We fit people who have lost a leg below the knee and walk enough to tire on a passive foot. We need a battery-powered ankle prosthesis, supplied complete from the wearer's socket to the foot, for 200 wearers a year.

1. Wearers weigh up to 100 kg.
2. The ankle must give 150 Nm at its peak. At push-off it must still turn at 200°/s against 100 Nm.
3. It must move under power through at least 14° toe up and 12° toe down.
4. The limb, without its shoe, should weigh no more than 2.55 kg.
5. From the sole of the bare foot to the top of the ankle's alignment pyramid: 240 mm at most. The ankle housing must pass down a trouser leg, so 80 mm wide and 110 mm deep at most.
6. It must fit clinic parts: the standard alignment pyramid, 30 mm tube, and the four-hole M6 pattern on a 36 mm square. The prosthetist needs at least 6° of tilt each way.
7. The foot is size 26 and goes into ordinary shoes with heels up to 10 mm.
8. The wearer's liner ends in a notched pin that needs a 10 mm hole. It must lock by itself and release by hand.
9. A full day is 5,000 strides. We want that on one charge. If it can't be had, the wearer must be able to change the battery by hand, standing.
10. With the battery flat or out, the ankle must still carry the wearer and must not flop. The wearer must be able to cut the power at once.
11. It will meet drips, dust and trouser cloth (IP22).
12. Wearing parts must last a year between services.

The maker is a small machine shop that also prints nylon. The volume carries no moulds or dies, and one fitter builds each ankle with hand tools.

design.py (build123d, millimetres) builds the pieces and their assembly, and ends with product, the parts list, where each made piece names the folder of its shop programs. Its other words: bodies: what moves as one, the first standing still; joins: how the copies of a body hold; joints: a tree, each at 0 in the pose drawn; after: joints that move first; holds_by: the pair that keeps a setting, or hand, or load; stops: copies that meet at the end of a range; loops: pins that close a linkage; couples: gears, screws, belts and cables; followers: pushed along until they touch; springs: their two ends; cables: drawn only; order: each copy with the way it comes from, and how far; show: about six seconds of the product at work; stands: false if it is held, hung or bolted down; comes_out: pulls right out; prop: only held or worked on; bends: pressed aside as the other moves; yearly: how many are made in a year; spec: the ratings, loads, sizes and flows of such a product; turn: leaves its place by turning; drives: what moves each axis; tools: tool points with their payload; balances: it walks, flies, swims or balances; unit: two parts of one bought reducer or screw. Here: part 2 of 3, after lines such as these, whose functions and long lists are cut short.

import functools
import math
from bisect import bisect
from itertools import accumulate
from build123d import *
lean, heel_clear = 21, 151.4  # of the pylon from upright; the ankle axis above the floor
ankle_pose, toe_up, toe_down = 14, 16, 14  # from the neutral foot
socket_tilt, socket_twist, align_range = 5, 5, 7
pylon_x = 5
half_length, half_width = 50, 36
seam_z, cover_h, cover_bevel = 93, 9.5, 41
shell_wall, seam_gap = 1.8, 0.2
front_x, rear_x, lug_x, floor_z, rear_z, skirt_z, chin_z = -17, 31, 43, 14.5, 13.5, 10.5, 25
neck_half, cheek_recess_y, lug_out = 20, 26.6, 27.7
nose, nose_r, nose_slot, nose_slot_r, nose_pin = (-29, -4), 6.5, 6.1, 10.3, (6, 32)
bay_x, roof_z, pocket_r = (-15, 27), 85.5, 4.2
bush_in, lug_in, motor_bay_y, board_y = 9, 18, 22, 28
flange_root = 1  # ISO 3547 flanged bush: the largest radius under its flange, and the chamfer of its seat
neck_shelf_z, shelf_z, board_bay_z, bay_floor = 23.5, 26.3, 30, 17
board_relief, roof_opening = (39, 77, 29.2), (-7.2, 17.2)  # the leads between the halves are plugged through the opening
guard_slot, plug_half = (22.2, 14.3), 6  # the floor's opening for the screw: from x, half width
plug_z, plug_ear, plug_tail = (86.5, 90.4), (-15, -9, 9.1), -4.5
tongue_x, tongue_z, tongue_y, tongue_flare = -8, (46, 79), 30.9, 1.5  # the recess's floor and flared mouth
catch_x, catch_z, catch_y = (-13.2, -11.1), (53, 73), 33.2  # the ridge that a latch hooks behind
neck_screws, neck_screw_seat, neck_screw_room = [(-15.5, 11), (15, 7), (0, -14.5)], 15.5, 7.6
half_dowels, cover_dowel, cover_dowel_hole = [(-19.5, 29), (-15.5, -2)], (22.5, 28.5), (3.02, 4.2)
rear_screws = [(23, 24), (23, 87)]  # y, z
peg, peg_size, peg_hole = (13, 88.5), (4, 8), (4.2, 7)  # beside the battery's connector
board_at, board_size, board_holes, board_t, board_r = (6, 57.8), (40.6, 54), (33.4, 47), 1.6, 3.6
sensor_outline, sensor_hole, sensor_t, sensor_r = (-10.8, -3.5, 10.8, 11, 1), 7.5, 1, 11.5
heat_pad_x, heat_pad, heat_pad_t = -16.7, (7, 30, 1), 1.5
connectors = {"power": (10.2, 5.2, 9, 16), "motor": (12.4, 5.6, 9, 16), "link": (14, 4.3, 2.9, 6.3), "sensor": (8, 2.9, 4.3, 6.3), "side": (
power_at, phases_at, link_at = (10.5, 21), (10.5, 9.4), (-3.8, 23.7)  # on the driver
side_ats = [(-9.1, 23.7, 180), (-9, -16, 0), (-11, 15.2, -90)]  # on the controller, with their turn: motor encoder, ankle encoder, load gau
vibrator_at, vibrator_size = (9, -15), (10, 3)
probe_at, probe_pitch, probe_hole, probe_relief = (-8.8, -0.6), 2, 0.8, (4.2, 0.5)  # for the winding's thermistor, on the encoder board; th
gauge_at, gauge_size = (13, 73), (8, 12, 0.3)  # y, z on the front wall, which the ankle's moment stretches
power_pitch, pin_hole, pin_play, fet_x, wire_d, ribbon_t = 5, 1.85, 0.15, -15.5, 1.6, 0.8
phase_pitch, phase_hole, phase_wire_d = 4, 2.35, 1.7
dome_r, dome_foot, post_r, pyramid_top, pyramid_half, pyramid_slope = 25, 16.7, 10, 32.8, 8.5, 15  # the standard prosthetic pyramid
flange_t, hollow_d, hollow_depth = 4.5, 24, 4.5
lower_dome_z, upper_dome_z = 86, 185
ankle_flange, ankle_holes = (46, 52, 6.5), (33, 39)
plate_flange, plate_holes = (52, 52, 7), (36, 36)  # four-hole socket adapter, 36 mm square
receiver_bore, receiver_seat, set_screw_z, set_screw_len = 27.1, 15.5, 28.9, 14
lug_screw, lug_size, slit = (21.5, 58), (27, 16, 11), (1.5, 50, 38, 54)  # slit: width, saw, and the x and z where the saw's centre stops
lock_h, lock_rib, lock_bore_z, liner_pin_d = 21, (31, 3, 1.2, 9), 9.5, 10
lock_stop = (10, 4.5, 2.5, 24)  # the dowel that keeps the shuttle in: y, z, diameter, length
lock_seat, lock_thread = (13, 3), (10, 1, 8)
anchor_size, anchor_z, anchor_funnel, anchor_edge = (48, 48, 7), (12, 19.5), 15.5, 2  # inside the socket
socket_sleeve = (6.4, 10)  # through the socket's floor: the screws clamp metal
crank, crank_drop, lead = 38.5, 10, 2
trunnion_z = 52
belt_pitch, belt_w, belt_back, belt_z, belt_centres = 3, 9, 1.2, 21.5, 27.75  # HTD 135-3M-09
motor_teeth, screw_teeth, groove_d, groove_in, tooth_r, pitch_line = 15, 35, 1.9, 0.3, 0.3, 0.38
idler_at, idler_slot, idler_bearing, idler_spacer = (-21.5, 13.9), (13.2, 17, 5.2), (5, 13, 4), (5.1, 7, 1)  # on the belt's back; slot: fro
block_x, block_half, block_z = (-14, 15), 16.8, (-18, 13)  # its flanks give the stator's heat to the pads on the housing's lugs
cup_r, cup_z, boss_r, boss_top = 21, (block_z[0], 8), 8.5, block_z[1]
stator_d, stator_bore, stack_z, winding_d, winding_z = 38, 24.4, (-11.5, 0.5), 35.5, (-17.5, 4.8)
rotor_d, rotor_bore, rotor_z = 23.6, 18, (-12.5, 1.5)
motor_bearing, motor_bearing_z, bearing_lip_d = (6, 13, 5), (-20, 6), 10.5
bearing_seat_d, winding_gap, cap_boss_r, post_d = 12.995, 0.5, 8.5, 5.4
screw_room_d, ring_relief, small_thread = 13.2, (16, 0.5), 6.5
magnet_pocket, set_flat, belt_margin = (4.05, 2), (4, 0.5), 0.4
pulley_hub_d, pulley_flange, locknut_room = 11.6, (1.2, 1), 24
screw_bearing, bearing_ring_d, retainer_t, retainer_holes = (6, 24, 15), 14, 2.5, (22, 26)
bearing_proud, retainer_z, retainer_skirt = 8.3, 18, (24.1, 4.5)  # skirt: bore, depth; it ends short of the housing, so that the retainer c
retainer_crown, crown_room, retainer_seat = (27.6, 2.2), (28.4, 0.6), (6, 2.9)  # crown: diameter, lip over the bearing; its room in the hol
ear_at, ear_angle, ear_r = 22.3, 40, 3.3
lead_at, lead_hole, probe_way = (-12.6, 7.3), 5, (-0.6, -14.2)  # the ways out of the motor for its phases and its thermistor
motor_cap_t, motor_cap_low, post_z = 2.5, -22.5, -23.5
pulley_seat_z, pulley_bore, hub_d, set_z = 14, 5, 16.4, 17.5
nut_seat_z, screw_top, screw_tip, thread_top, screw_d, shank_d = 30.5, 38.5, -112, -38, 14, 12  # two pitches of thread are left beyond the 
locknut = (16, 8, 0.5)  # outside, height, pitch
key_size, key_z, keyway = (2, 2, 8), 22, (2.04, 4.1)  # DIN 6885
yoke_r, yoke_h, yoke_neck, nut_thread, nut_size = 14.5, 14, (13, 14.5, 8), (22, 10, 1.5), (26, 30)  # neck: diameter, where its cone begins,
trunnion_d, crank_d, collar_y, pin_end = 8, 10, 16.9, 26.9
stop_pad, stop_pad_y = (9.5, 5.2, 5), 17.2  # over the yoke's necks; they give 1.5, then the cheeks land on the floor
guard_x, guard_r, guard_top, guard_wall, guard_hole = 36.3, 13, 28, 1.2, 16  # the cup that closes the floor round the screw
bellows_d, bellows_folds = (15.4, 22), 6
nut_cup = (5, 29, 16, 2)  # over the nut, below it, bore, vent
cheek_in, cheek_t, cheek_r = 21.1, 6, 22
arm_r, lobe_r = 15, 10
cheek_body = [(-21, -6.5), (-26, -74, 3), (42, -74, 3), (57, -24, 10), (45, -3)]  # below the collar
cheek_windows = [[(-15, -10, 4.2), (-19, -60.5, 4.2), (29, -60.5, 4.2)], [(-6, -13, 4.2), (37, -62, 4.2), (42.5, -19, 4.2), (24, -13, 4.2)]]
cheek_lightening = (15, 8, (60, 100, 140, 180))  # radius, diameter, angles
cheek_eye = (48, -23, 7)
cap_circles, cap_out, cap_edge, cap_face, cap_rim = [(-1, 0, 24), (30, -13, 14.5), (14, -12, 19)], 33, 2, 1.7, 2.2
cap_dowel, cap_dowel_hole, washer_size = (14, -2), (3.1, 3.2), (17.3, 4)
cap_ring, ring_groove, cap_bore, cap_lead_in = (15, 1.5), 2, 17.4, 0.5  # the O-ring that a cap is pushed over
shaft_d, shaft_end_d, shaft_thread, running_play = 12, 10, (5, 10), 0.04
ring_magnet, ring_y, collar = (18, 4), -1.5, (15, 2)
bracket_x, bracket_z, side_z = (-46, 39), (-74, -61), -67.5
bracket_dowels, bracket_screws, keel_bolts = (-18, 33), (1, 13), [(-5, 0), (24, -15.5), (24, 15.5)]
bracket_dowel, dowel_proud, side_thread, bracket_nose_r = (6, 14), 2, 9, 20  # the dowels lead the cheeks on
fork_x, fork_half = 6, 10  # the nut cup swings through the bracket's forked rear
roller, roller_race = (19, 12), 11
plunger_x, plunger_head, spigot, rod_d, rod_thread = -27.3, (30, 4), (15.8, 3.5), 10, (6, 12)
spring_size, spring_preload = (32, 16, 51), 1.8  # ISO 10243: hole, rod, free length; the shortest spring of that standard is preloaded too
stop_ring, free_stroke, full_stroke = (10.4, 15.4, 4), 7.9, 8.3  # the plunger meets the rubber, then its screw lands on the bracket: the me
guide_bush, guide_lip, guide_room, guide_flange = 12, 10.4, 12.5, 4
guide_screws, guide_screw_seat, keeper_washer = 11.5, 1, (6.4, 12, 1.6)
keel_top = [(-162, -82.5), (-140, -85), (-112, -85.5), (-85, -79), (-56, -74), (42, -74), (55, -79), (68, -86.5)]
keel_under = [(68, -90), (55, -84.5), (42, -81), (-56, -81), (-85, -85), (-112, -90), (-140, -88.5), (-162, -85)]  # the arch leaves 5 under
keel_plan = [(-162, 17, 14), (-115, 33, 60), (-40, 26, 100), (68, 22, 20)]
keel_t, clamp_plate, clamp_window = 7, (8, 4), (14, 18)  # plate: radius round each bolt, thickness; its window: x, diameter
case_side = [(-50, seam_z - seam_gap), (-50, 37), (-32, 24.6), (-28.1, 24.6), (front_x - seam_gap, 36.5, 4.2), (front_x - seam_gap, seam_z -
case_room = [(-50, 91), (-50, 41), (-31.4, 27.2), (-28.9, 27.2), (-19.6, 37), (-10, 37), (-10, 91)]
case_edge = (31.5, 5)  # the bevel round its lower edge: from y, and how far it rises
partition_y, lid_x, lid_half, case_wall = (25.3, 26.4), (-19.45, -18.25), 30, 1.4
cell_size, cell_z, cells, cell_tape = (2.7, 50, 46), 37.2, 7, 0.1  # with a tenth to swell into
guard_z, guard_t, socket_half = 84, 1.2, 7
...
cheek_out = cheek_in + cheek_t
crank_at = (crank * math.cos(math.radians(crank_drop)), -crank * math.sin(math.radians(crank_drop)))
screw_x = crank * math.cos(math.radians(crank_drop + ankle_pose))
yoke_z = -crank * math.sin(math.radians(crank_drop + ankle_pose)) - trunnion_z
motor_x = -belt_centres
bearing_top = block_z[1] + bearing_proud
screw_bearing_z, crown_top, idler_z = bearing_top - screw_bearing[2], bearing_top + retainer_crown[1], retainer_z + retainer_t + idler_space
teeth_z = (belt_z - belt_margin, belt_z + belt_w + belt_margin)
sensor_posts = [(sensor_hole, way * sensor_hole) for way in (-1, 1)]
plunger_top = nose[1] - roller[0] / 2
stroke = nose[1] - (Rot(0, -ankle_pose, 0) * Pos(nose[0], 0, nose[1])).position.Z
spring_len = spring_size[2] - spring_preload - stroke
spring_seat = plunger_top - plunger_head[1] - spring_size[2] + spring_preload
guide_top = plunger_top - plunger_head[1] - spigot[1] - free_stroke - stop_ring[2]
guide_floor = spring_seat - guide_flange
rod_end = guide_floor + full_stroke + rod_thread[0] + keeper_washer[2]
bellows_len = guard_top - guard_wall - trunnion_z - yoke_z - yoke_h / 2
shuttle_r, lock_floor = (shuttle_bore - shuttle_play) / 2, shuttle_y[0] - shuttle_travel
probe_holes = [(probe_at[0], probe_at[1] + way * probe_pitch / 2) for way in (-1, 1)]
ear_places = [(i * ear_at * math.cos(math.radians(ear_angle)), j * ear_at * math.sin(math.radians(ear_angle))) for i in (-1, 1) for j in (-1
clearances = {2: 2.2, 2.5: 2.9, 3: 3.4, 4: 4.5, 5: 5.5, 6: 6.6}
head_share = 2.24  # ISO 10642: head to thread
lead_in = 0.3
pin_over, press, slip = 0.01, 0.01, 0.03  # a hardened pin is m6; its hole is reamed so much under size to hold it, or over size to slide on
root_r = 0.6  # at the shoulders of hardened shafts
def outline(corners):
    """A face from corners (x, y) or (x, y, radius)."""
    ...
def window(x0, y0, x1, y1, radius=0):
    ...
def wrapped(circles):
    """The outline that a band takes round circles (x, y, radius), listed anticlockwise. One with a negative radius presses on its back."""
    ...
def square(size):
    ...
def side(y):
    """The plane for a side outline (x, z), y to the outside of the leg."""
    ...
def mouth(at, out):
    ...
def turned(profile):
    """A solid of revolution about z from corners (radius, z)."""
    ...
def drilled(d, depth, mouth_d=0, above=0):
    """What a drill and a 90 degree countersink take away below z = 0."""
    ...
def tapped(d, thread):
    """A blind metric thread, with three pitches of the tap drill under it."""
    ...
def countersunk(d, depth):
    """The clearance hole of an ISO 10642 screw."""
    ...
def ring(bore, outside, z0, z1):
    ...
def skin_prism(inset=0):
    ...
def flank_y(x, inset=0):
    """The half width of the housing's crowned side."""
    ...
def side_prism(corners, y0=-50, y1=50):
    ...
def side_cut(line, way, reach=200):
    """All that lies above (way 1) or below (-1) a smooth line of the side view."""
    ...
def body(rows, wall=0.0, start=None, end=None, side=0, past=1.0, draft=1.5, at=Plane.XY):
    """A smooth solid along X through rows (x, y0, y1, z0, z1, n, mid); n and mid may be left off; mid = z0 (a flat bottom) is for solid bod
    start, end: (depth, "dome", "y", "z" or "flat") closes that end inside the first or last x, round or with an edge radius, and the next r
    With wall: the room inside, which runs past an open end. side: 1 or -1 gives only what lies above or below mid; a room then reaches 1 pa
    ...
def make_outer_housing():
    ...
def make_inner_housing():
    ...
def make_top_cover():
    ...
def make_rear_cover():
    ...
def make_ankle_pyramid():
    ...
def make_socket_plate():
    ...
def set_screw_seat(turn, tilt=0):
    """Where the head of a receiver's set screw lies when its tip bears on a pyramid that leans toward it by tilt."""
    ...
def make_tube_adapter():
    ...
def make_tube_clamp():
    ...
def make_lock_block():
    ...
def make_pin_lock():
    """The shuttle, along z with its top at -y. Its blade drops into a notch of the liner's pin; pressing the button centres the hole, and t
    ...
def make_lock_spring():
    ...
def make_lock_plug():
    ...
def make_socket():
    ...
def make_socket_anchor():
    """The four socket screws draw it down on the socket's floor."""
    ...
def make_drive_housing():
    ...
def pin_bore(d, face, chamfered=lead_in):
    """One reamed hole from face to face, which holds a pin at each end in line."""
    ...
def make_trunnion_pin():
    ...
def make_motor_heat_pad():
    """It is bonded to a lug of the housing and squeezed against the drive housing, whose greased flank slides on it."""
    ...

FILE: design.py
def make_motor_cap():
    """Its origin is on the motor's axis."""
    seat_top = motor_bearing_z[0] + motor_bearing[2]
    with BuildPart() as cap:
        with BuildSketch(Plane.XY.offset(cup_z[0])) as flange:
            Circle(cup_r)
            with Locations(*ear_places):
                Circle(ear_r)
            fillet(flange.vertices().filter_by(lambda v: abs(math.hypot(v.X, v.Y) - cup_r) < 1e-3 and abs(v.Y) > 1), 3.2)
        extrude(amount=-motor_cap_t)
        add(ring(winding_d + 0.6, stator_d - running_play, cup_z[0], cup_z[0] + 1.5))
        add(ring(bearing_lip_d, 2 * cap_boss_r, motor_cap_low, seat_top))
        with BuildSketch(Plane.XY.offset(motor_cap_low)) as boss:
            Circle(cap_boss_r)
            with Locations(*sensor_posts):
                Circle(post_d / 2)
            fillet(boss.vertices().filter_by(lambda v: abs(math.hypot(v.X, v.Y) - cap_boss_r) < 1e-3 and abs(v.Y) > 1), 1.7)
            Circle(bearing_lip_d / 2, mode=Mode.SUBTRACT)
        extrude(amount=cup_z[0] - motor_cap_low)
        with Locations(*[(x, y, post_z) for x, y in sensor_posts]):
            Cylinder(post_d / 2, motor_cap_low - post_z, align=(Align.CENTER, Align.CENTER, Align.MIN))
        add(turned([(0, motor_cap_low), (bearing_lip_d / 2, motor_cap_low), (bearing_lip_d / 2, motor_bearing_z[0]), (bearing_seat_d / 2, motor_bearing_z[0]),
                    (bearing_seat_d / 2, seat_top - lead_in), (bearing_seat_d / 2 + lead_in, seat_top), (0, seat_top)]), mode=Mode.SUBTRACT)
        with Locations(*ear_places):
            Hole(clearances[2.5] / 2)
        with Locations(*sensor_posts):
            Hole(1)
        with Locations(probe_way):
            Hole(lead_hole / 2)
    return cap.part


def make_bearing_retainer():
    """A stiff cap over the bearing's outer ring. Its slotted ear carries the idler, which is slid in until the belt is taut."""
    (x, y), (near, far, width), corner = idler_at, idler_slot, block_x[1] - 5
    flange = window(-block_x[1], -block_half, block_x[1], block_half, 4)
    with BuildPart() as retainer:
        with BuildSketch() as shape:
            add(flange)
            add(wrapped([(-corner, corner - 1, 5), (x, far, width), (x, near, width)]))
            fillet(shape.vertices().sort_by_distance((-block_x[1], 5, 0))[0], pocket_r)
            with Locations((x, (near + far) / 2)):
                SlotCenterToCenter(far - near, width, rotation=90, mode=Mode.SUBTRACT)
        extrude(amount=retainer_t)
        extrude(flange, -retainer_skirt[1])
        add(ring(0, retainer_crown[0], retainer_t, crown_top - retainer_z))
        add(ring(0, retainer_skirt[0], -retainer_skirt[1], bearing_top - retainer_z), mode=Mode.SUBTRACT)
        Hole(ring_relief[0] / 2)
        with Locations((0, 0, retainer_t)), GridLocations(*retainer_holes, 2, 2):
            CounterBoreHole(clearances[3] / 2, retainer_seat[0] / 2, retainer_seat[1])
    return retainer.part


def rotor_shaft_profile():
    journal, seat, hub = motor_bearing[0] / 2 + 0.002, pulley_bore / 2 - 0.01, rotor_bore / 2 - 0.02
    low, top, shoulder = motor_cap_low - 0.2, belt_z + belt_w, motor_bearing_z[0] + motor_bearing[2]
    return [(journal - lead_in, low), (journal, low + lead_in), (journal, shoulder), (4, shoulder), (4, rotor_z[0] - 1, 2 * root_r), (hub + 1, rotor_z[0] - 1), (hub + 1, rotor_z[0]), (hub, rotor_z[0]), (hub, rotor_z[1] - 0.5), (hub - 0.5, rotor_z[1]),
            (4, rotor_z[1], 2 * root_r), (4, motor_bearing_z[1]), (journal, motor_bearing_z[1]), (journal, pulley_seat_z - 0.2), (journal - 0.2, pulley_seat_z), (seat, pulley_seat_z), (seat, top - lead_in), (seat - lead_in, top)]


def make_rotor_shaft():
    profile = rotor_shaft_profile()
    with BuildPart() as shaft:
        add(turned([(0, profile[0][1]), *profile, (0, profile[-1][1])]))
        with Locations((0, 0, profile[0][1])):
            Hole(magnet_pocket[0] / 2, magnet_pocket[1])
        with Locations((set_flat[1] - pulley_bore / 2, 0, set_z)):
            Box(pulley_bore, pulley_bore, set_flat[0], align=(Align.MAX, Align.CENTER, Align.CENTER), mode=Mode.SUBTRACT)
    return shaft.part


def tip_r(teeth):
    return teeth * belt_pitch / math.pi / 2 - pitch_line


def toothed(teeth):
    """The outline of an HTD 3M pulley."""
    with BuildSketch() as wheel:
        Circle(tip_r(teeth))
        with PolarLocations(tip_r(teeth) - groove_in, teeth):
            Circle(groove_d / 2, mode=Mode.SUBTRACT)
        fillet(wheel.vertices().filter_by(lambda v: abs(math.hypot(v.X, v.Y) - tip_r(teeth)) < 1e-3), tooth_r)
    return wheel.sketch


def make_motor_pulley():
    teeth = toothed(motor_teeth)
    with BuildPart() as pulley:
        add(ring(0, hub_d, pulley_seat_z, teeth_z[0]))
        extrude(Plane.XY.offset(teeth_z[0]) * teeth, teeth_z[1] - teeth_z[0])
        Hole(pulley_bore / 2, screw_top)
        with Locations(mouth((-hub_d / 2, 0, set_z), (-1, 0, 0))):
            Hole(1.5, hub_d / 2)
    return pulley.part


def make_screw_pulley():
    teeth, top = toothed(screw_teeth), teeth_z[1] + pulley_flange[1]
    with BuildPart() as pulley:
        extrude(Plane.XY.offset(teeth_z[0]) * teeth, teeth_z[1] - teeth_z[0])
        add(ring(0, 2 * (tip_r(screw_teeth) + pulley_flange[0]), teeth_z[1], top))
        add(ring(0, crown_room[0], teeth_z[0], crown_top + crown_room[1]), mode=Mode.SUBTRACT)
        add(ring(0, pulley_hub_d, bearing_top, nut_seat_z))
        add(ring(0, locknut_room, nut_seat_z, top), mode=Mode.SUBTRACT)
        Hole(screw_bearing[0] / 2, 2 * screw_top)
        with Locations((0, 0, bearing_top)):
            Box(keyway[1], keyway[0], 20, align=(Align.MIN, Align.CENTER, Align.MIN), mode=Mode.SUBTRACT)
    return pulley.part


def make_belt():
    wheels = lambda out: wrapped([(0, 0, tip_r(screw_teeth) + out), (*idler_at, out - belt_back - idler_bearing[1] / 2), (motor_x, 0, tip_r(motor_teeth) + out)])
    with BuildPart() as belt:
        with BuildSketch(Plane.XY.offset(belt_z)):
            add(wheels(belt_back))
            add(wheels(0.01), mode=Mode.SUBTRACT)
        extrude(amount=belt_w)
    return belt.part


def make_stator():
    with BuildPart() as stator:
        add(ring(stator_bore, stator_d - running_play, *stack_z))
        add(turned([(stator_bore / 2 + 0.6, winding_z[0], 1.5), (winding_d / 2, winding_z[0], 1.5), (winding_d / 2, winding_z[1], 1.5), (stator_bore / 2 + 0.6, winding_z[1], 1.5)]))
    return stator.part


def make_lead_bush():
    with BuildPart() as bush:
        add(turned([(2, -2.5), (lead_hole / 2, -2.5), (lead_hole / 2, 0), (3.5, 0), (3.5, 0.8), (2.4, 0.8), (2, 0.4)]))
    return bush.part


def make_rotor():
    with BuildPart() as rotor:
        add(ring(rotor_bore, rotor_d, *rotor_z))
    return rotor.part


def make_ball_screw():
    journal = screw_bearing[0] / 2
    with BuildPart() as screw:
        add(turned([(0, screw_tip), (screw_d / 2 - 1, screw_tip), (screw_d / 2, screw_tip + 1), (screw_d / 2, thread_top - 1), (shank_d / 2, thread_top), (shank_d / 2, screw_bearing_z),
                    (journal, screw_bearing_z), (journal, screw_top - 0.5), (journal - 0.5, screw_top), (0, screw_top)]))
        with BuildSketch(Plane.YZ.offset(journal - 1.2)):
            with Locations((0, key_z + key_size[2] / 2)):
                SlotOverall(key_size[2], key_size[0], rotation=90)
        extrude(amount=2, mode=Mode.SUBTRACT)
    return screw.part


def make_key():
    with BuildPart() as key:
        with BuildSketch(Plane.YZ):
            SlotOverall(key_size[2], key_size[0], rotation=90)
        extrude(amount=key_size[1])
    return key.part


def make_ball_nut():
    with BuildPart() as nut:
        add(ring(screw_d + 0.06, nut_size[0], -nut_size[1], 0))
        add(ring(screw_d + 0.06, nut_thread[0], 0, nut_thread[1]))
        with Locations((0, 0, -nut_size[1] / 2)), GridLocations(0, nut_size[0] + 1, 1, 2):
            Box(20, 3, 8, mode=Mode.SUBTRACT)
    return nut.part


def yoke_profile():
    """One end, from its tip to the ball."""
    journal, (neck_d, cone_z, cone_r) = (crank_d - running_play) / 2, yoke_neck
    return [(journal - lead_in, pin_end), (journal, pin_end - lead_in), (journal, neck_half, root_r), (neck_d / 2, neck_half), (neck_d / 2, cone_z), (cone_r, math.sqrt(yoke_r ** 2 - cone_r ** 2))]


def make_nut_yoke():
    """Its journals lie along z, the nut's thread along y."""
    profile = yoke_profile()
    with BuildPart() as yoke:
        add(turned([(0, pin_end), *profile, (0, profile[-1][1])]))
        mirror(about=Plane.XY)
        Sphere(yoke_r)
        Box(2 * pin_end, yoke_h, 2 * pin_end, mode=Mode.INTERSECT)
        with Locations(Plane.XZ):
            Hole(nut_thread[0] / 2)
    return yoke.part


def make_toe_down_stop():
    with BuildPart() as stop:
        with BuildSketch():
            RectangleRounded(*stop_pad[:2], 1)
        extrude(amount=stop_pad[2])
    return stop.part


def make_screw_guard():
    """It fills the floor's opening, and the bellows hangs from its roof."""
    (front, half), outside = guard_slot, guard_r + guard_wall
    with BuildPart() as guard:
        extrude(Plane.XY.offset(floor_z) * window(front + 0.1, 0.1 - half, lug_x, half - 0.1), bay_floor - floor_z)
        extrude(Plane.XY.offset(bay_floor) * window(front - 1.5, 1 - lug_in, lug_x, lug_in - 1, 2), guard_wall)
        with Locations((guard_x, 0, 0)):
            add(ring(guard_hole, 2 * outside - 0.2, floor_z, guard_top))
            add(ring(0, 2 * guard_r, floor_z, guard_top - guard_wall), mode=Mode.SUBTRACT)
    return guard.part


def make_bellows():
    """A cuff at each end, and folds between them."""
    (root, crest), cuff, wall = [d / 2 for d in bellows_d], 1.5, 0.8
    folds = [(crest if k % 2 else root + wall, cuff + k * (bellows_len - 2 * cuff) / (2 * bellows_folds)) for k in range(2 * bellows_folds + 1)]
    with BuildPart() as bellows:
        add(turned([(crest + wall, 0), (crest + wall, wall), *folds, (crest + wall, bellows_len - wall), (crest + wall, bellows_len), (root, bellows_len), *[(r - wall, z) for r, z in folds[::-1]], (root, 0)]))
    return bellows.part


def make_nut_cup():
    """It hangs on the nut and covers the screw's tip at every angle."""
    over, below, bore, vent = nut_cup
    r, t = nut_size[0] / 2 + 0.1, guard_wall
    with BuildPart() as cup:
        add(turned([(vent / 2, -below), (bore / 2 + t, -below), (bore / 2 + t, -t - 2), (r + t, -t), (r + t, over), (r, over), (r, 0), (bore / 2, 0), (bore / 2, t - below), (vent / 2, t - below)]))
    return cup.part


# Ankle and foot

def ankle_shaft_profile():
    journal, end, tip = (shaft_d - running_play) / 2, shaft_end_d / 2 - 0.01, cheek_out - 0.3
    half = [(end - lead_in, tip), (end, tip - lead_in), (end, cheek_in), (journal - 0.2, cheek_in), (journal, cheek_in - 0.5)]
    return [*[(r, -z) for r, z in half], (journal, ring_y, root_r), (collar[0] / 2, ring_y), (collar[0] / 2, ring_y + collar[1]), (journal, ring_y + collar[1], root_r), *half[::-1]]


def make_ankle_shaft():
    profile = ankle_shaft_profile()
    with BuildPart() as shaft:
        add(turned([(0, profile[0][1]), *profile, (0, profile[-1][1])]))
        with Locations(*[mouth((0, 0, way * profile[-1][1]), (0, 0, way)) for way in (-1, 1)]):
            add(tapped(*shaft_thread), mode=Mode.SUBTRACT)
    return shaft.part


def make_ankle_magnet():
    bore, (outside, width) = shaft_d / 2, ring_magnet
    with BuildPart() as magnet:
        add(turned([(bore + root_r, 0), (outside / 2, 0), (outside / 2, width), (bore + root_r, width), (bore, width - root_r), (bore, root_r)]))
    return magnet.part


def make_shaft_washer():
    with BuildPart() as washer:
        add(turned([(0, 0), (washer_size[0] / 2, 0), (washer_size[0] / 2, washer_size[1] - lead_in), (washer_size[0] / 2 - lead_in, washer_size[1]), (0, washer_size[1])]))
        add(ring(cap_ring[0], washer_size[0], (washer_size[1] - ring_groove) / 2, (washer_size[1] + ring_groove) / 2), mode=Mode.SUBTRACT)
        with Locations((0, 0, washer_size[1])):
            add(countersunk(5, washer_size[1]), mode=Mode.SUBTRACT)
    return washer.part


def cheek_holes():
    return [("ream", shaft_end_d, (0, 0)), ("ream", crank_d + 2, crank_at), ("ream", 3 - press, cap_dowel), ("drill", cheek_eye[2], cheek_eye[:2]),
            *[("ream", bracket_dowel[0] + slip, (x, side_z)) for x in bracket_dowels], *[("drill", clearances[5], (x, side_z)) for x in bracket_screws],
            *[("drill", cheek_lightening[1], (cheek_lightening[0] * math.cos(math.radians(a)), cheek_lightening[0] * math.sin(math.radians(a)))) for a in cheek_lightening[2]]]


def make_cheek():
    """Lying flat: x and y are the foot's x and z."""
    with BuildPart() as cheek:
        with BuildSketch() as shape:
            Circle(cheek_r)
            add(wrapped([(0, 0, arm_r), (*crank_at, lobe_r)]))
            add(outline(cheek_body))
            fillet([shape.vertices().sort_by_distance(corner)[0] for corner in ((19, 11, 0), (-21, -6.5, 0))], pocket_r)
            for corners in cheek_windows:
                add(outline(corners), mode=Mode.SUBTRACT)
            for kind, d, at in cheek_holes():
                with Locations(at):
                    Circle(d / 2, mode=Mode.SUBTRACT)
        extrude(amount=cheek_t)
        bush_seat = cheek.edges().filter_by(GeomType.CIRCLE).filter_by(lambda edge: math.isclose(2 * edge.radius, crank_d + 2))
        chamfer(bush_seat, flange_root)  # on both faces: one cheek serves both sides
    return cheek.part


def joint_cap(hand):
    """Lying flat on its rim, as the cheek."""
    circles = [cap_circles[0], cap_circles[2], cap_circles[1]]
    height = cap_out - cheek_out
    with BuildPart() as cap:
        extrude(wrapped(circles), height)
        fillet(cap.edges().group_by(Axis.Z)[-1], cap_edge)
        with BuildSketch():  # hollow, with a bore for the shaft washer and its O-ring
            add(wrapped([(x, y, r - cap_rim) for x, y, r in circles]))
            add(wrapped([(0, 0, washer_size[0] / 2 + 2), (*cap_dowel, 3.5)]), mode=Mode.SUBTRACT)
            Circle(cap_bore / 2)
        extrude(amount=height - cap_face, mode=Mode.SUBTRACT)
        add(turned([(0, 0), (cap_bore / 2 + cap_lead_in, 0), (cap_bore / 2, cap_lead_in), (0, cap_lead_in)]), mode=Mode.SUBTRACT)
        with Locations(mouth((*cap_dowel, 0), (0, 0, -1))):
            add(drilled(*cap_dowel_hole), mode=Mode.SUBTRACT)
        if hand == "right":
            mirror(about=Plane.XZ, mode=Mode.REPLACE)
    return cap.part


def make_outer_cap():
    return joint_cap("left")


def make_inner_cap():
    return joint_cap("right")


def make_foot_bracket():
    """The spring and its guide stand in a well, whose floor is the toe-up stop."""
    x0, x1 = bracket_x
    half = [(x1, cheek_in, 2), (x0, cheek_in, bracket_nose_r)]
    with BuildPart() as bracket:
        with BuildSketch(Plane.XY.offset(bracket_z[0])):
            add(outline(half + [(c[0], -c[1], *c[2:]) for c in half[::-1]]))
            add(window(fork_x, -fork_half, x1 + 2 * pocket_r, fork_half, pocket_r), mode=Mode.SUBTRACT)
            with Locations(*keel_bolts):
                Circle(3, mode=Mode.SUBTRACT)
        extrude(amount=bracket_z[1] - bracket_z[0])
        with Locations((plunger_x, 0, bracket_z[1])):
            Hole(spring_size[0] / 2, bracket_z[1] - guide_floor)
        with Locations(*[mouth((plunger_x, way * guide_screws, bracket_z[0]), (0, 0, -1)) for way in (-1, 1)]):
            add(drilled(clearances[3], guide_flange, head_share * 3 + 2 * guide_screw_seat), mode=Mode.SUBTRACT)
        with Locations(*[mouth((x, 0, side_z), (0, 1, 0)) for x in bracket_dowels]):
            add(pin_bore(bracket_dowel[0] - press, cheek_in), mode=Mode.SUBTRACT)
        for way in (-1, 1):
            with Locations(*[mouth((x, way * cheek_in, side_z), (0, way, 0)) for x in bracket_screws]):
                add(tapped(5, side_thread), mode=Mode.SUBTRACT)
    return bracket.part


def plunger_profile():
    """From the rod's end to the face that the roller runs on, at rest."""
    rod_r, spigot_r, head_r, under = (rod_d - running_play) / 2, spigot[0] / 2, plunger_head[0] / 2, plunger_top - plunger_head[1]
    return [(rod_r - lead_in, rod_end), (rod_r, rod_end + lead_in), (rod_r, under - spigot[1], root_r), (spigot_r, under - spigot[1]), (spigot_r, under, root_r), (head_r, under), (head_r, plunger_top - 0.5), (head_r - 0.5, plunger_top)]


def make_spring_cap():
    """The plunger. A screw and washer in its rod keep it in the guide, so the spring leaves the foot alone from neutral down."""
    with BuildPart() as plunger:
        add(turned([(0, rod_end), *plunger_profile(), (0, plunger_top)]))
        with Locations(mouth((0, 0, rod_end), (0, 0, -1))):
            add(tapped(*rod_thread), mode=Mode.SUBTRACT)
    return plunger.part


def guide_profile():
    """Its outside, from the flange, which centres it in the bracket's well, to the top of the stem."""
    base_r, stem_r = (spring_size[0] - running_play) / 2, spigot[0] / 2
    return [(base_r - lead_in, guide_floor), (base_r, guide_floor + lead_in), (base_r, spring_seat), (stem_r, spring_seat), (stem_r, guide_top - lead_in), (stem_r - lead_in, guide_top)]

def make_spring_guide():
    profile, bush_r, lip_r = guide_profile(), rod_d / 2 + 1, guide_lip / 2
    inside = [(bush_r + lead_in, guide_top), (bush_r, guide_top - lead_in), (bush_r, guide_top - guide_bush), (lip_r, guide_top - guide_bush), (lip_r, rod_end), (guide_room / 2, rod_end), (guide_room / 2, profile[0][1])]
    with BuildPart() as guide:
        add(turned(profile + inside))
        with Locations((0, 0, spring_seat)), GridLocations(0, 2 * guide_screws, 1, 2):
            Hole(1.5, guide_flange)
    return guide.part


def make_ankle_spring():
    with BuildPart() as spring:
        add(ring(spring_size[1] + 2 * root_r, spring_size[0] - 0.5, 0, spring_len))
    return spring.part


def make_roller_race():
    """The track roller's inner ring and its side washers."""
    with BuildPart() as race:
        add(ring(nose_pin[0], roller_race, -roller[1] / 2, roller[1] / 2))
    return race.part


def make_roller():
    with BuildPart() as tyre:
        add(ring(roller_race + running_play, roller[0], 0.5 - roller[1] / 2, roller[1] / 2 - 0.5))
    return tyre.part


def make_toe_up_stop():
    with BuildPart() as stop:
        add(ring(*stop_ring[:2], 0, stop_ring[2]))
    return stop.part


def keel_outline():
    return outline([*keel_plan, *[(x, -y, r) for x, y, r in keel_plan[::-1]]])


def make_keel():
    shape = keel_outline()
    with BuildPart() as keel:
        with BuildSketch(Plane.XZ):
            with BuildLine():
                Spline(*keel_top[:5], tangents=((1, -0.1), (1, 0)))
                Line(*keel_top[4:6])
                Spline(*keel_top[5:], tangents=((1, 0), (1, -0.5)))
                Line(keel_top[-1], keel_under[0])
                Spline(*keel_under[:3], tangents=((-1, 0.3), (-1, 0)))
                Line(*keel_under[2:4])
                Spline(*keel_under[3:6], tangents=((-1, 0), (-1, 0)))
                Spline(*keel_under[5:], tangents=((-1, 0), (-1, 0.12)))
                Line(keel_under[-1], keel_top[0])
            make_face()
        extrude(amount=40, both=True)
        extrude(shape, -100, mode=Mode.INTERSECT)
        with Locations(*keel_bolts):
            Hole(clearances[6] / 2, 100)
    return keel.part


def make_keel_plate():
    with BuildPart() as plate:
        with BuildSketch():
            add(wrapped([(x, y, clamp_plate[0]) for x, y in keel_bolts]))
            with Locations((clamp_window[0], 0)):
                Circle(clamp_window[1] / 2, mode=Mode.SUBTRACT)
        extrude(amount=clamp_plate[1])
        with Locations(*[(x, y, clamp_plate[1]) for x, y in keel_bolts]):
            add(countersunk(6, clamp_plate[1]), mode=Mode.SUBTRACT)
    return plate.part


def make_foot_shell():
    outside = body(shell_rows, draft=0, **shell_ends).split(Plane.XY.offset(insole_z))
    room, rim = body(shell_rows, shell_t, draft=0, **shell_ends).split(Plane.XY.offset(shell_bed)), side_cut(shell_rim, 1)
    bed = Solid.extrude(Plane.XY.offset(shell_floor) * Face(keel_outline().outer_wire().offset_2d(shell_play)), (0, 0, shell_bed - shell_floor))
    hollows = [hollow.cut(*[side_prism(lip) for lip in shell_lips]) for hollow in (room, bed)]
    with BuildPart() as shell:
        add(outside)
        for hollow in hollows:
            add(hollow, mode=Mode.SUBTRACT)
        add(rim, mode=Mode.SUBTRACT)
    return shell.part


@functools.cache
def shoe_room():
    return body(upper_rows, shoe_wall, draft=0, **upper_ends).split(Plane.XY.offset(insole_z))


@functools.cache
def sole_block():
    sections, knots = [], [share for share, inset in sole_flank]
    for x, half, bottom in sole_rows:
        flank = [Vector(x, half - inset * min(1, half / 20), bottom + share * (sole_top - bottom)) for share, inset in sole_flank]
        other = [Vector(x, -p.Y, p.Z) for p in flank]
        sections.append(Wire([Edge.make_spline(flank, parameters=knots), Edge.make_line(flank[-1], other[-1]), Edge.make_spline(other, parameters=knots), Edge.make_line(other[0], flank[0])]))
    return Solid.make_loft(sections)


def make_shoe_upper():
    outside, room, collar_cut, welt = body(upper_rows, draft=0, **upper_ends), shoe_room(), side_cut(collar_line, 1), side_cut(welt_line, -1)
    dial = turned([(0, -dial_h), (dial_d / 2, -dial_h), (dial_d / 2, 0, 2.5), (0, 0)])
    padded = body(upper_rows, -strap_t, draft=0, **upper_ends)
    overlays = [padded & side_prism(patch, -60, 60) for patch in (heel_strap, eyestay, heel_roll)]
    with BuildPart() as upper:
        add(outside)
        for overlay in overlays:
            add(overlay)
        for (x, y, z), d, forward, out in lace_guides:
            with Locations(*[Pos(x, way * y, z) * Rot(-way * out, -forward, 0) for way in (-1, 1)]):
                add(turned([(0, -2.5), (d / 2, -2.5), (d / 2, 2, 0.8), (0, 2)]))
        with Locations(mouth(dial_at, (-math.tan(math.radians(dial_turn)), -1, math.tan(math.radians(dial_tilt))))):
            add(dial)
        add(room, mode=Mode.SUBTRACT)
        add(welt, mode=Mode.SUBTRACT)
        add(collar_cut, mode=Mode.SUBTRACT)
    return upper.part


def make_shoe_midsole():
    block, room, welt, tread = sole_block(), shoe_room(), side_cut(welt_line, 1), side_cut(tread_line, -1)
    with BuildPart() as sole:
        add(block)
        add(welt, mode=Mode.SUBTRACT)
        add(tread, mode=Mode.SUBTRACT)
        add(room, mode=Mode.SUBTRACT)
        split(bisect_by=Plane.YZ.offset(toe_cap_x), keep=Keep.TOP)
        for ends in sole_creases:
            for way in (-1, 1):
                start, end = [Vector(x, way * y, z) for x, y, z in ends]
                with Locations(mouth((start + end) / 2, end - start)):
                    Cylinder(crease_d / 2, (end - start).length, mode=Mode.SUBTRACT)
    return sole.part


def make_shoe_outsole():
    block, welt = sole_block(), side_cut(welt_line, 1)
    midsole = (Solid.make_box(400, 200, 200, Plane((toe_cap_x, -100, -200))) - side_cut(tread_line, -1))
    with BuildPart() as sole:
        add(block)
        add(welt, mode=Mode.SUBTRACT)
        add(midsole, mode=Mode.SUBTRACT)
    return sole.part


# Battery

def latch_outline(rear):
    return [*pad_front, (rear, latch_z[0]), (rear, latch_z[1])]


def make_battery_case():
    rear, (pin_x, pin_y) = front_x - seam_gap, latch_pin
    skin, room = skin_prism(), side_prism(case_room) & skin_prism(case_wall)
    lifted = [(x, z + case_edge[1] * (z < 40), *radius) for x, z, *radius in case_side]
    bevelled = Solid.make_loft([(side(y) * outline(corners)).outer_wire() for y, corners in ((-half_width, lifted), (-case_edge[0], case_side), (case_edge[0], case_side), (half_width, lifted))], ruled=True)
    clip, opening = bevelled & skin_prism(0.5), Face(outline(latch_outline(0)).outer_wire().offset_2d(latch_gap))
    with BuildPart() as fittings:  # partitions, roots of the ears, spring seats and the ledge under the cells
        extrude(side(partition_y[0]) * window(-50, 20, lid_x[0], seam_z), partition_y[1] - partition_y[0])
        extrude(side(lid_half + 0.2) * window(latch_spring_at[0], 35, rear, seam_z), 10)
        with BuildSketch(side(partition_y[1])):
            with Locations(latch_spring_at):
                Circle(latch_spring[0] / 2 + 1.2)
                Circle(latch_spring[0] / 2 + 0.2, mode=Mode.SUBTRACT)
        extrude(amount=1.6)
        extrude(side(11) * window(-50, 20, lid_x[0] - 1, cell_z), 1.5)
        add(clip, mode=Mode.INTERSECT)
        mirror(about=Plane.XZ)
    inside, (point, rise) = tongue_y + seam_gap, ear_point
    with BuildPart() as ears:  # pointed both ways, they lead the battery into the housing's recesses and carry the latches
        extrude(Plane.XY * outline([(rear, -inside), (tongue_x - point, -inside), (tongue_x, -inside - rise), (tongue_x, -half_width), (rear, -half_width)]), seam_z)
        add(side_prism([(rear, tongue_z[0]), (tongue_x, tongue_z[0], tongue_flare), (tongue_x, tongue_z[1], tongue_flare), (rear, tongue_z[1])]), mode=Mode.INTERSECT)
        mirror(about=Plane.XZ)
    with BuildPart() as case:
        add(bevelled)
        add(ears.part)
        add(skin, mode=Mode.INTERSECT)
        add(room - side_prism([(rear, 0), (0, 0), (0, seam_z), (rear, seam_z)]), mode=Mode.SUBTRACT)
        add(fittings.part)
        for y in (-half_width, lid_half):
            extrude(side(y) * opening, half_width - lid_half, dir=(0, -1, 0), mode=Mode.SUBTRACT)
        extrude(side(-lid_half - 0.2) * window(lid_x[0], guard_z, 0, seam_z), 2 * lid_half + 0.4, mode=Mode.SUBTRACT)  # for the lid
        with Locations((pin_x, -pin_y, tongue_z[1]), (pin_x, pin_y, tongue_z[1])):
            Hole(0.8, tongue_z[1] - tongue_z[0])
    return case.part


def make_battery_lid():
    with BuildPart() as lid:
        with BuildSketch(Plane.YZ.offset(lid_x[0])):
            add(window(-lid_half, case_room[-2][1] + 0.1, lid_half, seam_z - seam_gap, 1))
            add(window(-socket_half - 0.2, guard_z + guard_t - 0.2, socket_half + 0.2, plug_z[1]), mode=Mode.SUBTRACT)
        extrude(amount=lid_x[1] - lid_x[0])
        with Locations(*[mouth((lid_x[1], way * peg[0], peg[1]), (1, 0, 0)) for way in (-1, 1)]):
            add(turned([(0, 0), (peg_size[0] / 2, 0), (peg_size[0] / 2, peg_size[1] - 1.5), (peg_size[0] / 2 - 1.2, peg_size[1]), (0, peg_size[1])]))
    return lid.part


def make_gasket():
    """A closed frame round the connector. It also presses the battery out against its hooks, with about 12 N."""
    with BuildPart() as gasket:
        with BuildSketch():
            add(window(-gasket_half, gasket_z[0], gasket_half, gasket_z[1], 2))
            add(window(-socket_half - 0.2, guard_z + guard_t - 0.2, socket_half + 0.2, plug_z[1]), mode=Mode.SUBTRACT)
        extrude(amount=gasket_t)
    return gasket.part


def latch(hand):
    """A rocker: pressing its pad lifts the hook of its tongue over the housing's ridge."""
    (pin_x, pin_y), hook_x, over = latch_pin, catch_x[1] + 0.1, catch_y + 0.2
    ramp_x, stop_y = hook_x + 0.6, flank_y(pad_x - 1.6, case_wall)
    underside = [(pad_x, latch_in), (knuckle_x, latch_in), (knuckle_x, over), (hook_x, over), (hook_x, hook_y), (ramp_x, hook_y), (tongue_x, hook_y + (tongue_x - ramp_x) * math.tan(math.radians(hook_ramp)))]
    lip = [(pad_x + 1, stop_y), (pad_x - 1.6, stop_y), (pad_x - 1.6, stop_y - 1.1), (pad_x, stop_y - 1.1), (pad_x + 1, latch_in)]  # it rests under the case's wall
    flush, pad = skin_prism(), side_prism(latch_outline(pad_rear), pin_y, 40) & skin_prism(-pad_proud)
    with BuildPart() as rocker:
        extrude(Plane.XY * outline([(x, -y) for x, y in [*underside, (tongue_x, half_width), (pad_x, half_width)]]), seam_z)
        add(side_prism(latch_outline(tongue_x)), mode=Mode.INTERSECT)
        add(flush, mode=Mode.INTERSECT)
        add(pad)
        with Locations(*[mouth((x, 0.1 - flank_y(x, -pad_proud), z + k * pimple_pitch), (0, -1, 0)) for x, z, count in pimple_rows for k in range(count)]):
            add(turned([(0, -0.3), (pimple_d / 2, -0.3), (pimple_d / 2, 0.9, 0.9), (0, 0.9)]))
        for z in (pad_z[0] + 4, pad_z[1] - 12):
            extrude(Plane.XY.offset(z) * outline([(x, -y) for x, y in lip]), 8)
        with Locations((pin_x, -pin_y, 0)):
            Hole(0.85, seam_z)
        if hand == "right":
            mirror(about=Plane.XZ, mode=Mode.REPLACE)
    return rocker.part


def make_outer_latch():
    return latch("left")


def make_inner_latch():
    return latch("right")


def make_latch_spring():
    with BuildPart() as spring:
        add(ring(latch_spring[0] - 2 * latch_spring[1], latch_spring[0], 0, latch_in - partition_y[1]))
    return spring.part


def make_cell():
    with BuildPart() as cell:
        with BuildSketch():
            RectangleRounded(cell_size[0], cell_size[1], 1)
        extrude(amount=cell_size[2])
        with Locations((0, 0, cell_size[2])), GridLocations(0, 24, 1, 2):
            Box(0.4, 6, guard_z - cell_z - cell_size[2], align=(Align.CENTER, Align.CENTER, Align.MIN))
    return cell.part


def make_protection_board():
    depth = cells * (cell_size[0] + cell_tape)
    with BuildPart() as board:
        Box(depth, cell_size[1] - 2, guard_t, align=(Align.MAX, Align.CENTER, Align.MIN))
        with Locations((-depth + 6, 0, guard_t)), GridLocations(0, 9, 1, 5):
            Box(6, 5, 1, align=(Align.CENTER, Align.CENTER, Align.MIN))
    return board.part


def blades(grow):
    with BuildPart() as contacts:
        with Locations((front_x, 0, sum(plug_z) / 2)), GridLocations(0, 2.8, 1, 4):
            Box(5 + grow, 0.8 + grow, 2.6 + grow, align=(Align.MAX, Align.CENTER, Align.CENTER))
    return contacts.part


def make_battery_socket():
    slots = blades(0.05)
    with BuildPart() as socket:
        extrude(side(-socket_half) * window(-26, guard_z + guard_t, front_x - 0.3, plug_z[1] - 0.2), 2 * socket_half)
        add(slots, mode=Mode.SUBTRACT)
    return socket.part


def make_battery_plug():
    contacts = blades(0)
    with BuildPart() as plug:
        extrude(Plane.XZ * window(front_x, plug_z[0] + 0.05, plug_tail + 1.5, plug_z[1] - 0.05), plug_half - 0.05, both=True)
        extrude(Plane.XZ * window(plug_ear[0] + 0.05, plug_z[0] + 0.05, plug_ear[1] - 0.05, plug_z[1] - 0.05, 1.6), plug_ear[2] - 0.1, both=True)
        add(contacts)
    return plug.part


# Boards

def main_board():
    with BuildPart() as board:
        with BuildSketch():
            RectangleRounded(*board_size, board_r)
            with GridLocations(*board_holes, 2, 2):
                Circle(clearances[2] / 2, mode=Mode.SUBTRACT)
        extrude(amount=board_t)
    return board.part


def make_driver_board():
    blank = main_board()
    with BuildPart() as board:
        add(blank)
        for place, pitch, count, d in ((power_at, power_pitch, 2, pin_hole), (phases_at, phase_pitch, 3, phase_hole)):
            with Locations(place), GridLocations(0, pitch, 1, count):
                Hole(d / 2)
    return board.part


def make_control_board():
    return main_board()


def make_encoder_board():
    """Its origin is under the sensor chip."""
    with BuildPart() as board:
        with BuildSketch():
            add(window(*sensor_outline))
            with Locations((-sensor_hole, sensor_hole), (sensor_hole, sensor_hole)):
                Circle(clearances[2] / 2, mode=Mode.SUBTRACT)
            with Locations(*probe_holes):
                Circle(probe_hole / 2, mode=Mode.SUBTRACT)
        extrude(amount=sensor_t)
    return board.part


def make_header(kind):
    """A board's connector; its origin is the middle of its footprint."""
    (width, depth, height, mated), room = connectors[kind], plug_body(kind, 0.02)
    with BuildPart() as header:
        with BuildSketch():
            RectangleRounded(width, depth, 1.5 if height > 5 else 0.2)
        extrude(amount=height)
        add(room, mode=Mode.SUBTRACT)
        if kind in ("power", "motor"):
            with GridLocations(power_pitch, 0, 2, 1) if kind == "power" else GridLocations(phase_pitch, 0, 3, 1):
                Cylinder(((pin_hole if kind == "power" else phase_hole) - pin_play) / 2, board_t + 1.2, align=(Align.CENTER, Align.CENTER, Align.MAX))
    return header.part


def plug_body(kind, grow=0):
    """Its nose is keyed by two cut corners."""
    width, depth, height, mated = connectors[kind]
    across, thick, into = (height, depth, Plane((0, depth / 2, height / 2), (1, 0, 0), (0, -1, 0))) if depth > height else (depth, height, Plane.XY)
    x, y, cut = width / 2 - 0.7 + grow, across / 2 - 0.6 + grow, across / 4
    with BuildPart() as plug:
        extrude(into.offset(0.4 * thick) * outline([(-x, -y), (x, -y), (x, y - cut), (x - cut, y), (cut - x, y), (-x, y - cut)]), 0.6 * thick)
        with BuildSketch(into.offset(thick)):
            RectangleRounded(width - 0.4, across - 0.2, 1.5 if height > 5 else 0.2)
        extrude(amount=mated - thick)
    return plug.part


def make_plug(kind):
    return plug_body(kind)


def make_load_gauge():
    with BuildPart() as gauge:
        Box(*gauge_size, align=(Align.CENTER, Align.CENTER, Align.MIN))
    return gauge.part


def make_thermal_pad():
    with BuildPart() as pad:
        with BuildSketch():
            RectangleRounded(*heat_pad)
        extrude(amount=heat_pad_t)
    return pad.part


# Standard parts

def make_screw(head, d, length):
    """ISO 4762 cap, ISO 7380 button, ISO 10642 countersunk or ISO 4026 set screw."""
    cap_d, button = {2: 3.8, 3: 5.5, 4: 7, 5: 8.5, 6: 10}, {2.5: (4.7, 1.4), 3: (5.7, 1.65), 5: (9.5, 2.75)}
    keys = {"cap": {2: 1.5, 3: 2.5, 4: 3, 5: 4, 6: 5}, "button": {2.5: 1.5, 3: 2, 5: 3}, "countersunk": {3: 2, 5: 3, 6: 4}, "set": {3: 1.5, 8: 4}}
    r, tip = d / 2, min(0.12 * d, 0.6)
    if head == "cap":
        top, crown = d, [(cap_d[d] / 2 - 0.05 * d, d), (cap_d[d] / 2, 0.9 * d), (cap_d[d] / 2, 0), (r, 0)]
    elif head == "button":
        across, top = button[d]
        crown = [(0.23 * across, top), (0.4 * across, 0.6 * top), (across / 2, 0.15 * top), (across / 2, 0), (r, 0)]
    else:
        top, crown = 0, [(head_share * r, 0), (r, r - head_share * r)] if head == "countersunk" else [(r - tip, 0), (r, -tip)]
    with BuildPart() as screw:
        add(turned([(0, top), *crown, (r, tip - length), (r - tip, -length), (0, -length)]))
        with BuildSketch(Plane.XY.offset(top)):
            RegularPolygon(keys[head][d] / 2, 6, major_radius=False)
        extrude(amount=-0.45 * d, mode=Mode.SUBTRACT)
    return screw.part


def make_dowel(d, length):
    with BuildPart() as dowel:
        Cylinder(d / 2, length, align=(Align.CENTER, Align.CENTER, Align.MIN))
        chamfer(dowel.edges().filter_by(GeomType.CIRCLE), d / 10)
    return dowel.part


def make_pin(d, length):
    """ISO 8734, hardened and ground."""
    return make_dowel(d + pin_over, length)


def make_o_ring(bore, cord):
    with BuildPart() as seal:
        Torus((bore + cord) / 2, cord / 2)
    return seal.part


def make_bush(d, length, flange_d=0):
    """A PTFE-lined dry bush; a flange stands on z = 0."""
    r = d / 2
    with BuildPart() as bush:
        if flange_d:
            add(turned([(r, 1 - length), (r + 1, 1 - length), (r + 1, 0, flange_root), (flange_d / 2, 0), (flange_d / 2, 1), (r + root_r, 1), (r, 1 - root_r)]))
        else:
            add(ring(d, d + 2, -length, 0))
    return bush.part


def make_ring(bore, outside, width):
    with BuildPart() as piece:
        add(ring(bore, outside, 0, width))
    return piece.part


def make_locknut():
    """A precision locknut, with slots for a hook spanner."""
    outside, height, pitch = locknut
    with BuildPart() as nut:
        add(ring(screw_bearing[0], outside, 0, height))
        with PolarLocations(outside / 2, 4):
            Box(4, 3, 2 * height, mode=Mode.SUBTRACT)
    return nut.part


def make_thin_nut():
    """ISO 4035 M5."""
    with BuildPart() as nut:
        with BuildSketch():
            RegularPolygon(4, 6, major_radius=False)
            Circle(2.5, mode=Mode.SUBTRACT)
        extrude(amount=2.5)
    return nut.part


shank = Pos(0, 0, heel_clear) * Rot(0, lean, 0)
foot = shank * Rot(0, ankle_pose, 0)
pylon = shank * Pos(pylon_x, 0, lower_dome_z)
upper = shank * Pos(pylon_x, 0, upper_dome_z) * Rot(0, 0, socket_twist)
clamp = upper * Rot(180, 0, 0)
plate = upper * Rot(0, socket_tilt, 0)
lock = plate * Pos(0, 0, flange_t - dome_foot)
module = shank * Pos(screw_x, 0, trunnion_z)
motor = module * Pos(motor_x, 0, 0)
yoke = module * Pos(0, 0, yoke_z)
nose_frame = shank * Pos(nose[0], 0, nose[1])
guide = foot * Pos(plunger_x, 0, 0)
plunger = guide * Pos(0, 0, -stroke)
idler = module * Pos(*idler_at, idler_z)
outward, inward = Rot(90, 0, 0), Rot(-90, 0, 0)  # z to the outside and to the inside of the leg
both = ((-1, outward), (1, inward))
driver = shank * Pos(board_at[0], -board_y, board_at[1]) * outward * Rot(0, 180, 0)
control = shank * Pos(board_at[0], board_y, board_at[1]) * outward
shuttle = lock * Pos(0, 0, lock_bore_z) * inward
ankle_sensor = shank * Pos(0, bush_in, sensor_r) * outward
motor_sensor = motor * Pos(0, 0, post_z) * Rot(180, 0, 0) * Rot(0, 0, -90)
lower_seats = [pylon * set_screw_seat(turn) for turn in range(0, 360, 90)]
upper_seats = [clamp * set_screw_seat(turn, tilt) for turn, tilt in ((0, -socket_tilt), (90, 0), (180, socket_tilt), (270, 0))]
power_jack, motor_jack = [driver * Pos(*place, board_t) * Rot(0, 0, -90) for place in (power_at, phases_at)]
link_jacks = [frame * Pos(hand * link_at[0], link_at[1], board_t) * Rot(0, 0, 180) for frame, hand in ((driver, 1), (control, -1))]
sensor_jacks = [frame * Pos(0, sensor_hole, sensor_t) for frame in (ankle_sensor, motor_sensor)]
side_jacks = [control * Pos(x, y, board_t) * Rot(0, 0, turn) for x, y, turn in side_ats]

if __name__ == "__main__":
    cheek, washer, encoder_board, latch_spring_, cell = make_cheek(), make_shaft_washer(), make_encoder_board(), make_latch_spring(), make_cell()
    alignment_screw, board_screw, small_dowel, trunnion_bush = make_screw("set", 8, set_screw_len), make_screw("cap", 2, 5), make_dowel(3, 8), make_bush(trunnion_d, 9.5, 15)
    small_inner, small_outer = make_ring(motor_bearing[0], 8.2, motor_bearing[2]), make_ring(8.7, *motor_bearing[1:])
    idler_inner, idler_outer = make_ring(idler_bearing[0], 7.6, idler_bearing[2]), make_ring(8.1, *idler_bearing[1:])
    assembly = Compound(children=[
        lock * Pos(0, 0, lock_h) * make_socket(),  # Socket-1
        lock * Pos(0, 0, lock_h + anchor_z[0]) * make_socket_anchor(),  # Socket anchor-1
        *[lock * Pos(x, y, lock_h) * make_ring(*socket_sleeve, anchor_z[0]) for x, y in square(plate_holes)],  # Socket sleeve
        lock * make_lock_block(),  # Lock block-1
        shuttle * make_pin_lock(),  # Pin lock-1
        shuttle * Pos(0, 0, lock_floor) * make_lock_spring(),  # Lock spring-1
        lock * Pos(0, lock_seat[1] - plate_flange[1] / 2, lock_bore_z) * outward * make_lock_plug(),  # Lock plug-1
        lock * Pos(2, *lock_stop[:2]) * Rot(0, -90, 0) * make_dowel(*lock_stop[2:]),  # Lock dowel-1
        plate * Rot(180, 0, 0) * make_socket_plate(),  # Socket plate-1
        *[plate * Pos(x, y, -dome_foot) * Rot(180, 0, 0) * make_screw("countersunk", 6, 45) for x, y in square(plate_holes)],  # Socket screw
        clamp * make_tube_clamp(),  # Tube clamp-1
        clamp * Pos(lug_screw[0], lug_size[1] / 2, lug_screw[1]) * inward * make_screw("cap", 5, 16),  # Clamp screw-1
        pylon * make_tube_adapter(),  # Tube adapter-1
        *[seat * alignment_screw for seat in lower_seats + upper_seats],  # Alignment screw
        pylon * make_ankle_pyramid(),  # Ankle pyramid-1
        shank * Plane.YZ.offset(bay_x[0]).location * Pos(gauge_at) * make_load_gauge(),  # Load gauge-1
        *[pylon * Pos(x, y, dome_foot) * make_screw("countersunk", 5, 20) for x, y in square(ankle_holes)],  # Pyramid screw
        shank * Pos(0, 0, seam_z) * make_top_cover(),  # Top cover-1
        *[shank * Pos(cover_dowel[0], way * cover_dowel[1], seam_z - 4.5) * small_dowel for way in (-1, 1)],  # Cover dowel
        shank * make_outer_housing(),  # Outer housing-1
        shank * make_inner_housing(),  # Inner housing-1
        *[shank * Pos(x, 4, z) * outward * small_dowel for x, z in half_dowels],  # Housing dowel
        *[shank * Pos(x, neck_screw_seat, z) * inward * make_screw("cap", 4, 25) for x, z in neck_screws],  # Housing screw
        shank * make_rear_cover(),  # Rear cover-1
        *[shank * Pos(lug_x + 4, way * y, z) * Rot(0, 90, 0) * make_screw("cap", 3, 10) for y, z in rear_screws for way in (-1, 1)],  # Rear cover screw
        *[shank * Pos(0, way * neck_half, 0) * out * make_bush(shaft_d, 12, 20) for way, out in both],  # Ankle bush
        *[module * Pos(0, way * lug_in, 0) * out * Rot(180, 0, 0) * trunnion_bush for way, out in both],  # Trunnion bush
        *[module * Pos(0, y, 0) * outward * make_motor_heat_pad() for y in (heat_pad_t - lug_in, lug_in)],  # Motor heat pad
        nose_frame * Pos(0, nose_pin[1] / 2, 0) * outward * make_pin(*nose_pin),  # Nose pin-1
        nose_frame * outward * make_roller_race(),  # Roller race-1
        nose_frame * outward * make_roller(),  # Roller-1
        shank * make_screw_guard(),  # Screw guard-1
        *[shank * Pos(crank - 0.3, way * stop_pad_y, floor_z - stop_pad[2]) * make_toe_down_stop() for way in (-1, 1)],  # Toe-down stop
        driver * make_driver_board(),  # Driver board-1
        driver * Pos(heat_pad_x, 0, board_y - board_relief[2]) * make_thermal_pad(),  # Thermal pad-1
        control * make_control_board(),  # Control board-1
        control * Pos(*vibrator_at, board_t) * make_ring(0, *vibrator_size),  # Vibrator-1
        *[frame * Pos(x, y, board_t) * board_screw for frame in (driver, control) for x, y in square(board_holes)],  # Board screw
        ankle_sensor * encoder_board,  # Encoder board-1
        motor_sensor * encoder_board,  # Encoder board-2
        *[frame * Pos(way * sensor_hole, sensor_hole, sensor_t) * board_screw for frame in (ankle_sensor, motor_sensor) for way in (-1, 1)],  # Encoder screw
        power_jack * make_header("power"),  # Power header-1
        power_jack * make_plug("power"),  # Power plug-1
        motor_jack * make_header("motor"),  # Motor header-1
        motor_jack * make_plug("motor"),  # Motor plug-1
        *[jack * make_header("link") for jack in link_jacks],  # Link header
        *[jack * make_plug("link") for jack in link_jacks],  # Link plug
        *[jack * make_header("sensor") for jack in sensor_jacks],  # Sensor header
        *[jack * make_plug("sensor") for jack in sensor_jacks],  # Sensor plug
        *[jack * make_header("side") for jack in side_jacks],  # Side header
        *[jack * make_plug("side") for jack in side_jacks],  # Side plug
        shank * make_battery_plug(),  # Battery plug-1
        shank * make_battery_case(),  # Battery case-1
        shank * make_battery_lid(),  # Battery lid-1
        shank * Plane.YZ.offset(lid_x[1]).location * make_gasket(),  # Gasket-1
        *[shank * Pos(lid_x[0] + cell_size[0] / 2 - (k + 1) * (cell_size[0] + cell_tape), 0, cell_z) * cell for k in range(cells)],  # Cell
        shank * Pos(lid_x[0] - 0.1, 0, guard_z) * make_protection_board(),  # Protection board-1
        shank * make_battery_socket(),  # Battery socket-1
        shank * make_outer_latch(),  # Outer latch-1
        shank * make_inner_latch(),  # Inner latch-1
        *[shank * Pos(latch_pin[0], way * latch_pin[1], tongue_z[0] + 0.5) * make_dowel(1.5, 32) for way in (-1, 1)],  # Latch pin
        *[shank * Pos(latch_spring_at[0], way * partition_y[1], latch_spring_at[1]) * out * latch_spring_ for way, out in both],  # Latch spring
        module * make_drive_housing(),  # Drive housing-1
        *[module * out * make_trunnion_pin() for way, out in both],  # Trunnion pin
        motor * make_stator(),  # Stator-1
        *[motor * place * make_lead_bush() for place in (Pos(*lead_at, cup_z[1]), Pos(*probe_way, cup_z[0] - motor_cap_t) * Rot(180, 0, 0))],  # Lead grommet

        motor * make_rotor(),  # Rotor-1
        motor * make_rotor_shaft(),  # Rotor shaft-1
        motor * Pos(0, 0, motor_cap_low - 0.2) * make_ring(0, 4, 2),  # Motor magnet-1
        *[motor * Pos(0, 0, z) * small_inner for z in motor_bearing_z],  # Motor bearing inner
        *[motor * Pos(0, 0, z) * small_outer for z in motor_bearing_z],  # Motor bearing outer
        motor * make_motor_cap(),  # Motor cap-1
        *[motor * Pos(x, y, cup_z[0] - motor_cap_t) * Rot(180, 0, 0) * make_screw("button", 2.5, 8) for x, y in ear_places],  # Motor cap screw
        motor * make_motor_pulley(),  # Motor pulley-1
        motor * Pos(set_flat[1] - pulley_bore / 2 - 5, 0, set_z) * Rot(0, -90, 0) * make_screw("set", 3, 5),  # Pulley set screw-1
        module * make_belt(),  # Belt-1
        *[idler * Pos(0, 0, k * idler_bearing[2]) * idler_inner for k in (0, 1)],  # Idler inner
        *[idler * Pos(0, 0, k * idler_bearing[2]) * idler_outer for k in (0, 1)],  # Idler outer
        *[idler * Pos(0, 0, z) * make_ring(*idler_spacer) for z in (-idler_spacer[2], 2 * idler_bearing[2])],  # Idler spacer
        idler * Pos(0, 0, 2 * idler_bearing[2] + idler_spacer[2]) * make_screw("button", 5, 16),  # Idler screw-1
        module * Pos(*idler_at, retainer_z) * Rot(180, 0, 0) * make_thin_nut(),  # Idler nut-1
        module * make_screw_pulley(),  # Screw pulley-1
        module * Pos(screw_bearing[0] / 2 - 1.2, 0, key_z + key_size[2] / 2) * make_key(),  # Key-1
        module * Pos(0, 0, nut_seat_z) * make_locknut(),  # Locknut-1
        module * make_ball_screw(),  # Ball screw-1
        module * Pos(0, 0, screw_bearing_z) * make_ring(screw_bearing[0], bearing_ring_d, screw_bearing[2]),  # Screw bearing inner-1
        module * Pos(0, 0, screw_bearing_z) * make_ring(bearing_ring_d + 0.6, *screw_bearing[1:]),  # Screw bearing outer-1
        module * Pos(0, 0, retainer_z) * make_bearing_retainer(),  # Bearing retainer-1
        *[module * Pos(x, y, retainer_z + retainer_t - retainer_seat[1]) * make_screw("cap", 3, 10) for x, y in square(retainer_holes)],  # Retainer screw
        yoke * Pos(0, 0, -yoke_h / 2) * make_ball_nut(),  # Ball nut-1
        yoke * outward * make_nut_yoke(),  # Nut yoke-1
        yoke * Pos(0, 0, -yoke_h / 2 - nut_size[1]) * make_nut_cup(),  # Nut cup-1
        yoke * Pos(0, 0, yoke_h / 2) * make_bellows(),  # Bellows-1
        foot * outward * make_ankle_shaft(),  # Ankle shaft-1
        foot * Pos(0, -ring_y, 0) * inward * make_ankle_magnet(),  # Ankle magnet-1
        *[foot * Pos(0, y, 0) * outward * cheek for y in (-cheek_in, cheek_out)],  # Cheek
        *[foot * Pos(crank_at[0], way * cheek_in, crank_at[1]) * out * Rot(180, 0, 0) * make_bush(crank_d, cheek_t + 1, 18) for way, out in both],  # Crank bush
        *[foot * Pos(0, way * cheek_out, 0) * out * washer for way, out in both],  # Shaft washer
        *[foot * Pos(0, way * (cheek_out + washer_size[1] / 2), 0) * out * make_o_ring(*cap_ring) for way, out in both],  # Cap ring
        *[foot * Pos(0, way * (cheek_out + washer_size[1]), 0) * out * make_screw("countersunk", 5, 12) for way, out in both],  # Shaft screw
        *[foot * Pos(cap_dowel[0], way * (cheek_out - 5.2), cap_dowel[1]) * out * small_dowel for way, out in both],  # Cap dowel
        foot * Pos(0, -cheek_out, 0) * outward * make_outer_cap(),  # Outer cap-1
        foot * Pos(0, cheek_out, 0) * inward * make_inner_cap(),  # Inner cap-1
        foot * make_foot_bracket(),  # Foot bracket-1
        *[foot * Pos(x, way * (cheek_out + dowel_proud - bracket_dowel[1]), side_z) * out * make_pin(*bracket_dowel) for way, out in both for x in bracket_dowels],  # Bracket dowel
        *[foot * Pos(x, way * cheek_out, side_z) * out * make_screw("button", 5, 12) for way, out in both for x in bracket_screws],  # Cheek screw
        guide * make_spring_guide(),  # Spring guide-1
        *[guide * Pos(0, way * guide_screws, bracket_z[0] + guide_screw_seat) * Rot(180, 0, 0) * make_screw("countersunk", 3, 6) for way in (-1, 1)],  # Guide screw
        guide * Pos(0, 0, guide_top) * make_bush(rod_d, guide_bush),  # Strut bush-1
        guide * Pos(0, 0, guide_top) * make_toe_up_stop(),  # Toe-up stop-1
        guide * Pos(0, 0, spring_seat) * make_ankle_spring(),  # Ankle spring-1
        plunger * make_spring_cap(),  # Spring cap-1
        plunger * Pos(0, 0, rod_end - keeper_washer[2]) * make_ring(*keeper_washer),  # Keeper washer-1
        plunger * Pos(0, 0, rod_end - keeper_washer[2]) * Rot(180, 0, 0) * make_screw("cap", *rod_thread),  # Keeper screw-1
        foot * make_keel(),  # Keel-1
        foot * Pos(0, 0, bracket_z[0] - keel_t) * Rot(180, 0, 0) * make_keel_plate(),  # Keel plate-1
        *[foot * Pos(x, y, bracket_z[0] - keel_t - clamp_plate[1]) * Rot(180, 0, 0) * make_screw("countersunk", 6, 20) for x, y in keel_bolts],  # Keel bolt
        foot * make_foot_shell(),  # Foot shell-1
        foot * make_shoe_upper(),  # Shoe upper-1
        foot * make_shoe_midsole(),  # Shoe midsole-1
        foot * make_shoe_outsole(),  # Shoe outsole-1
    ])
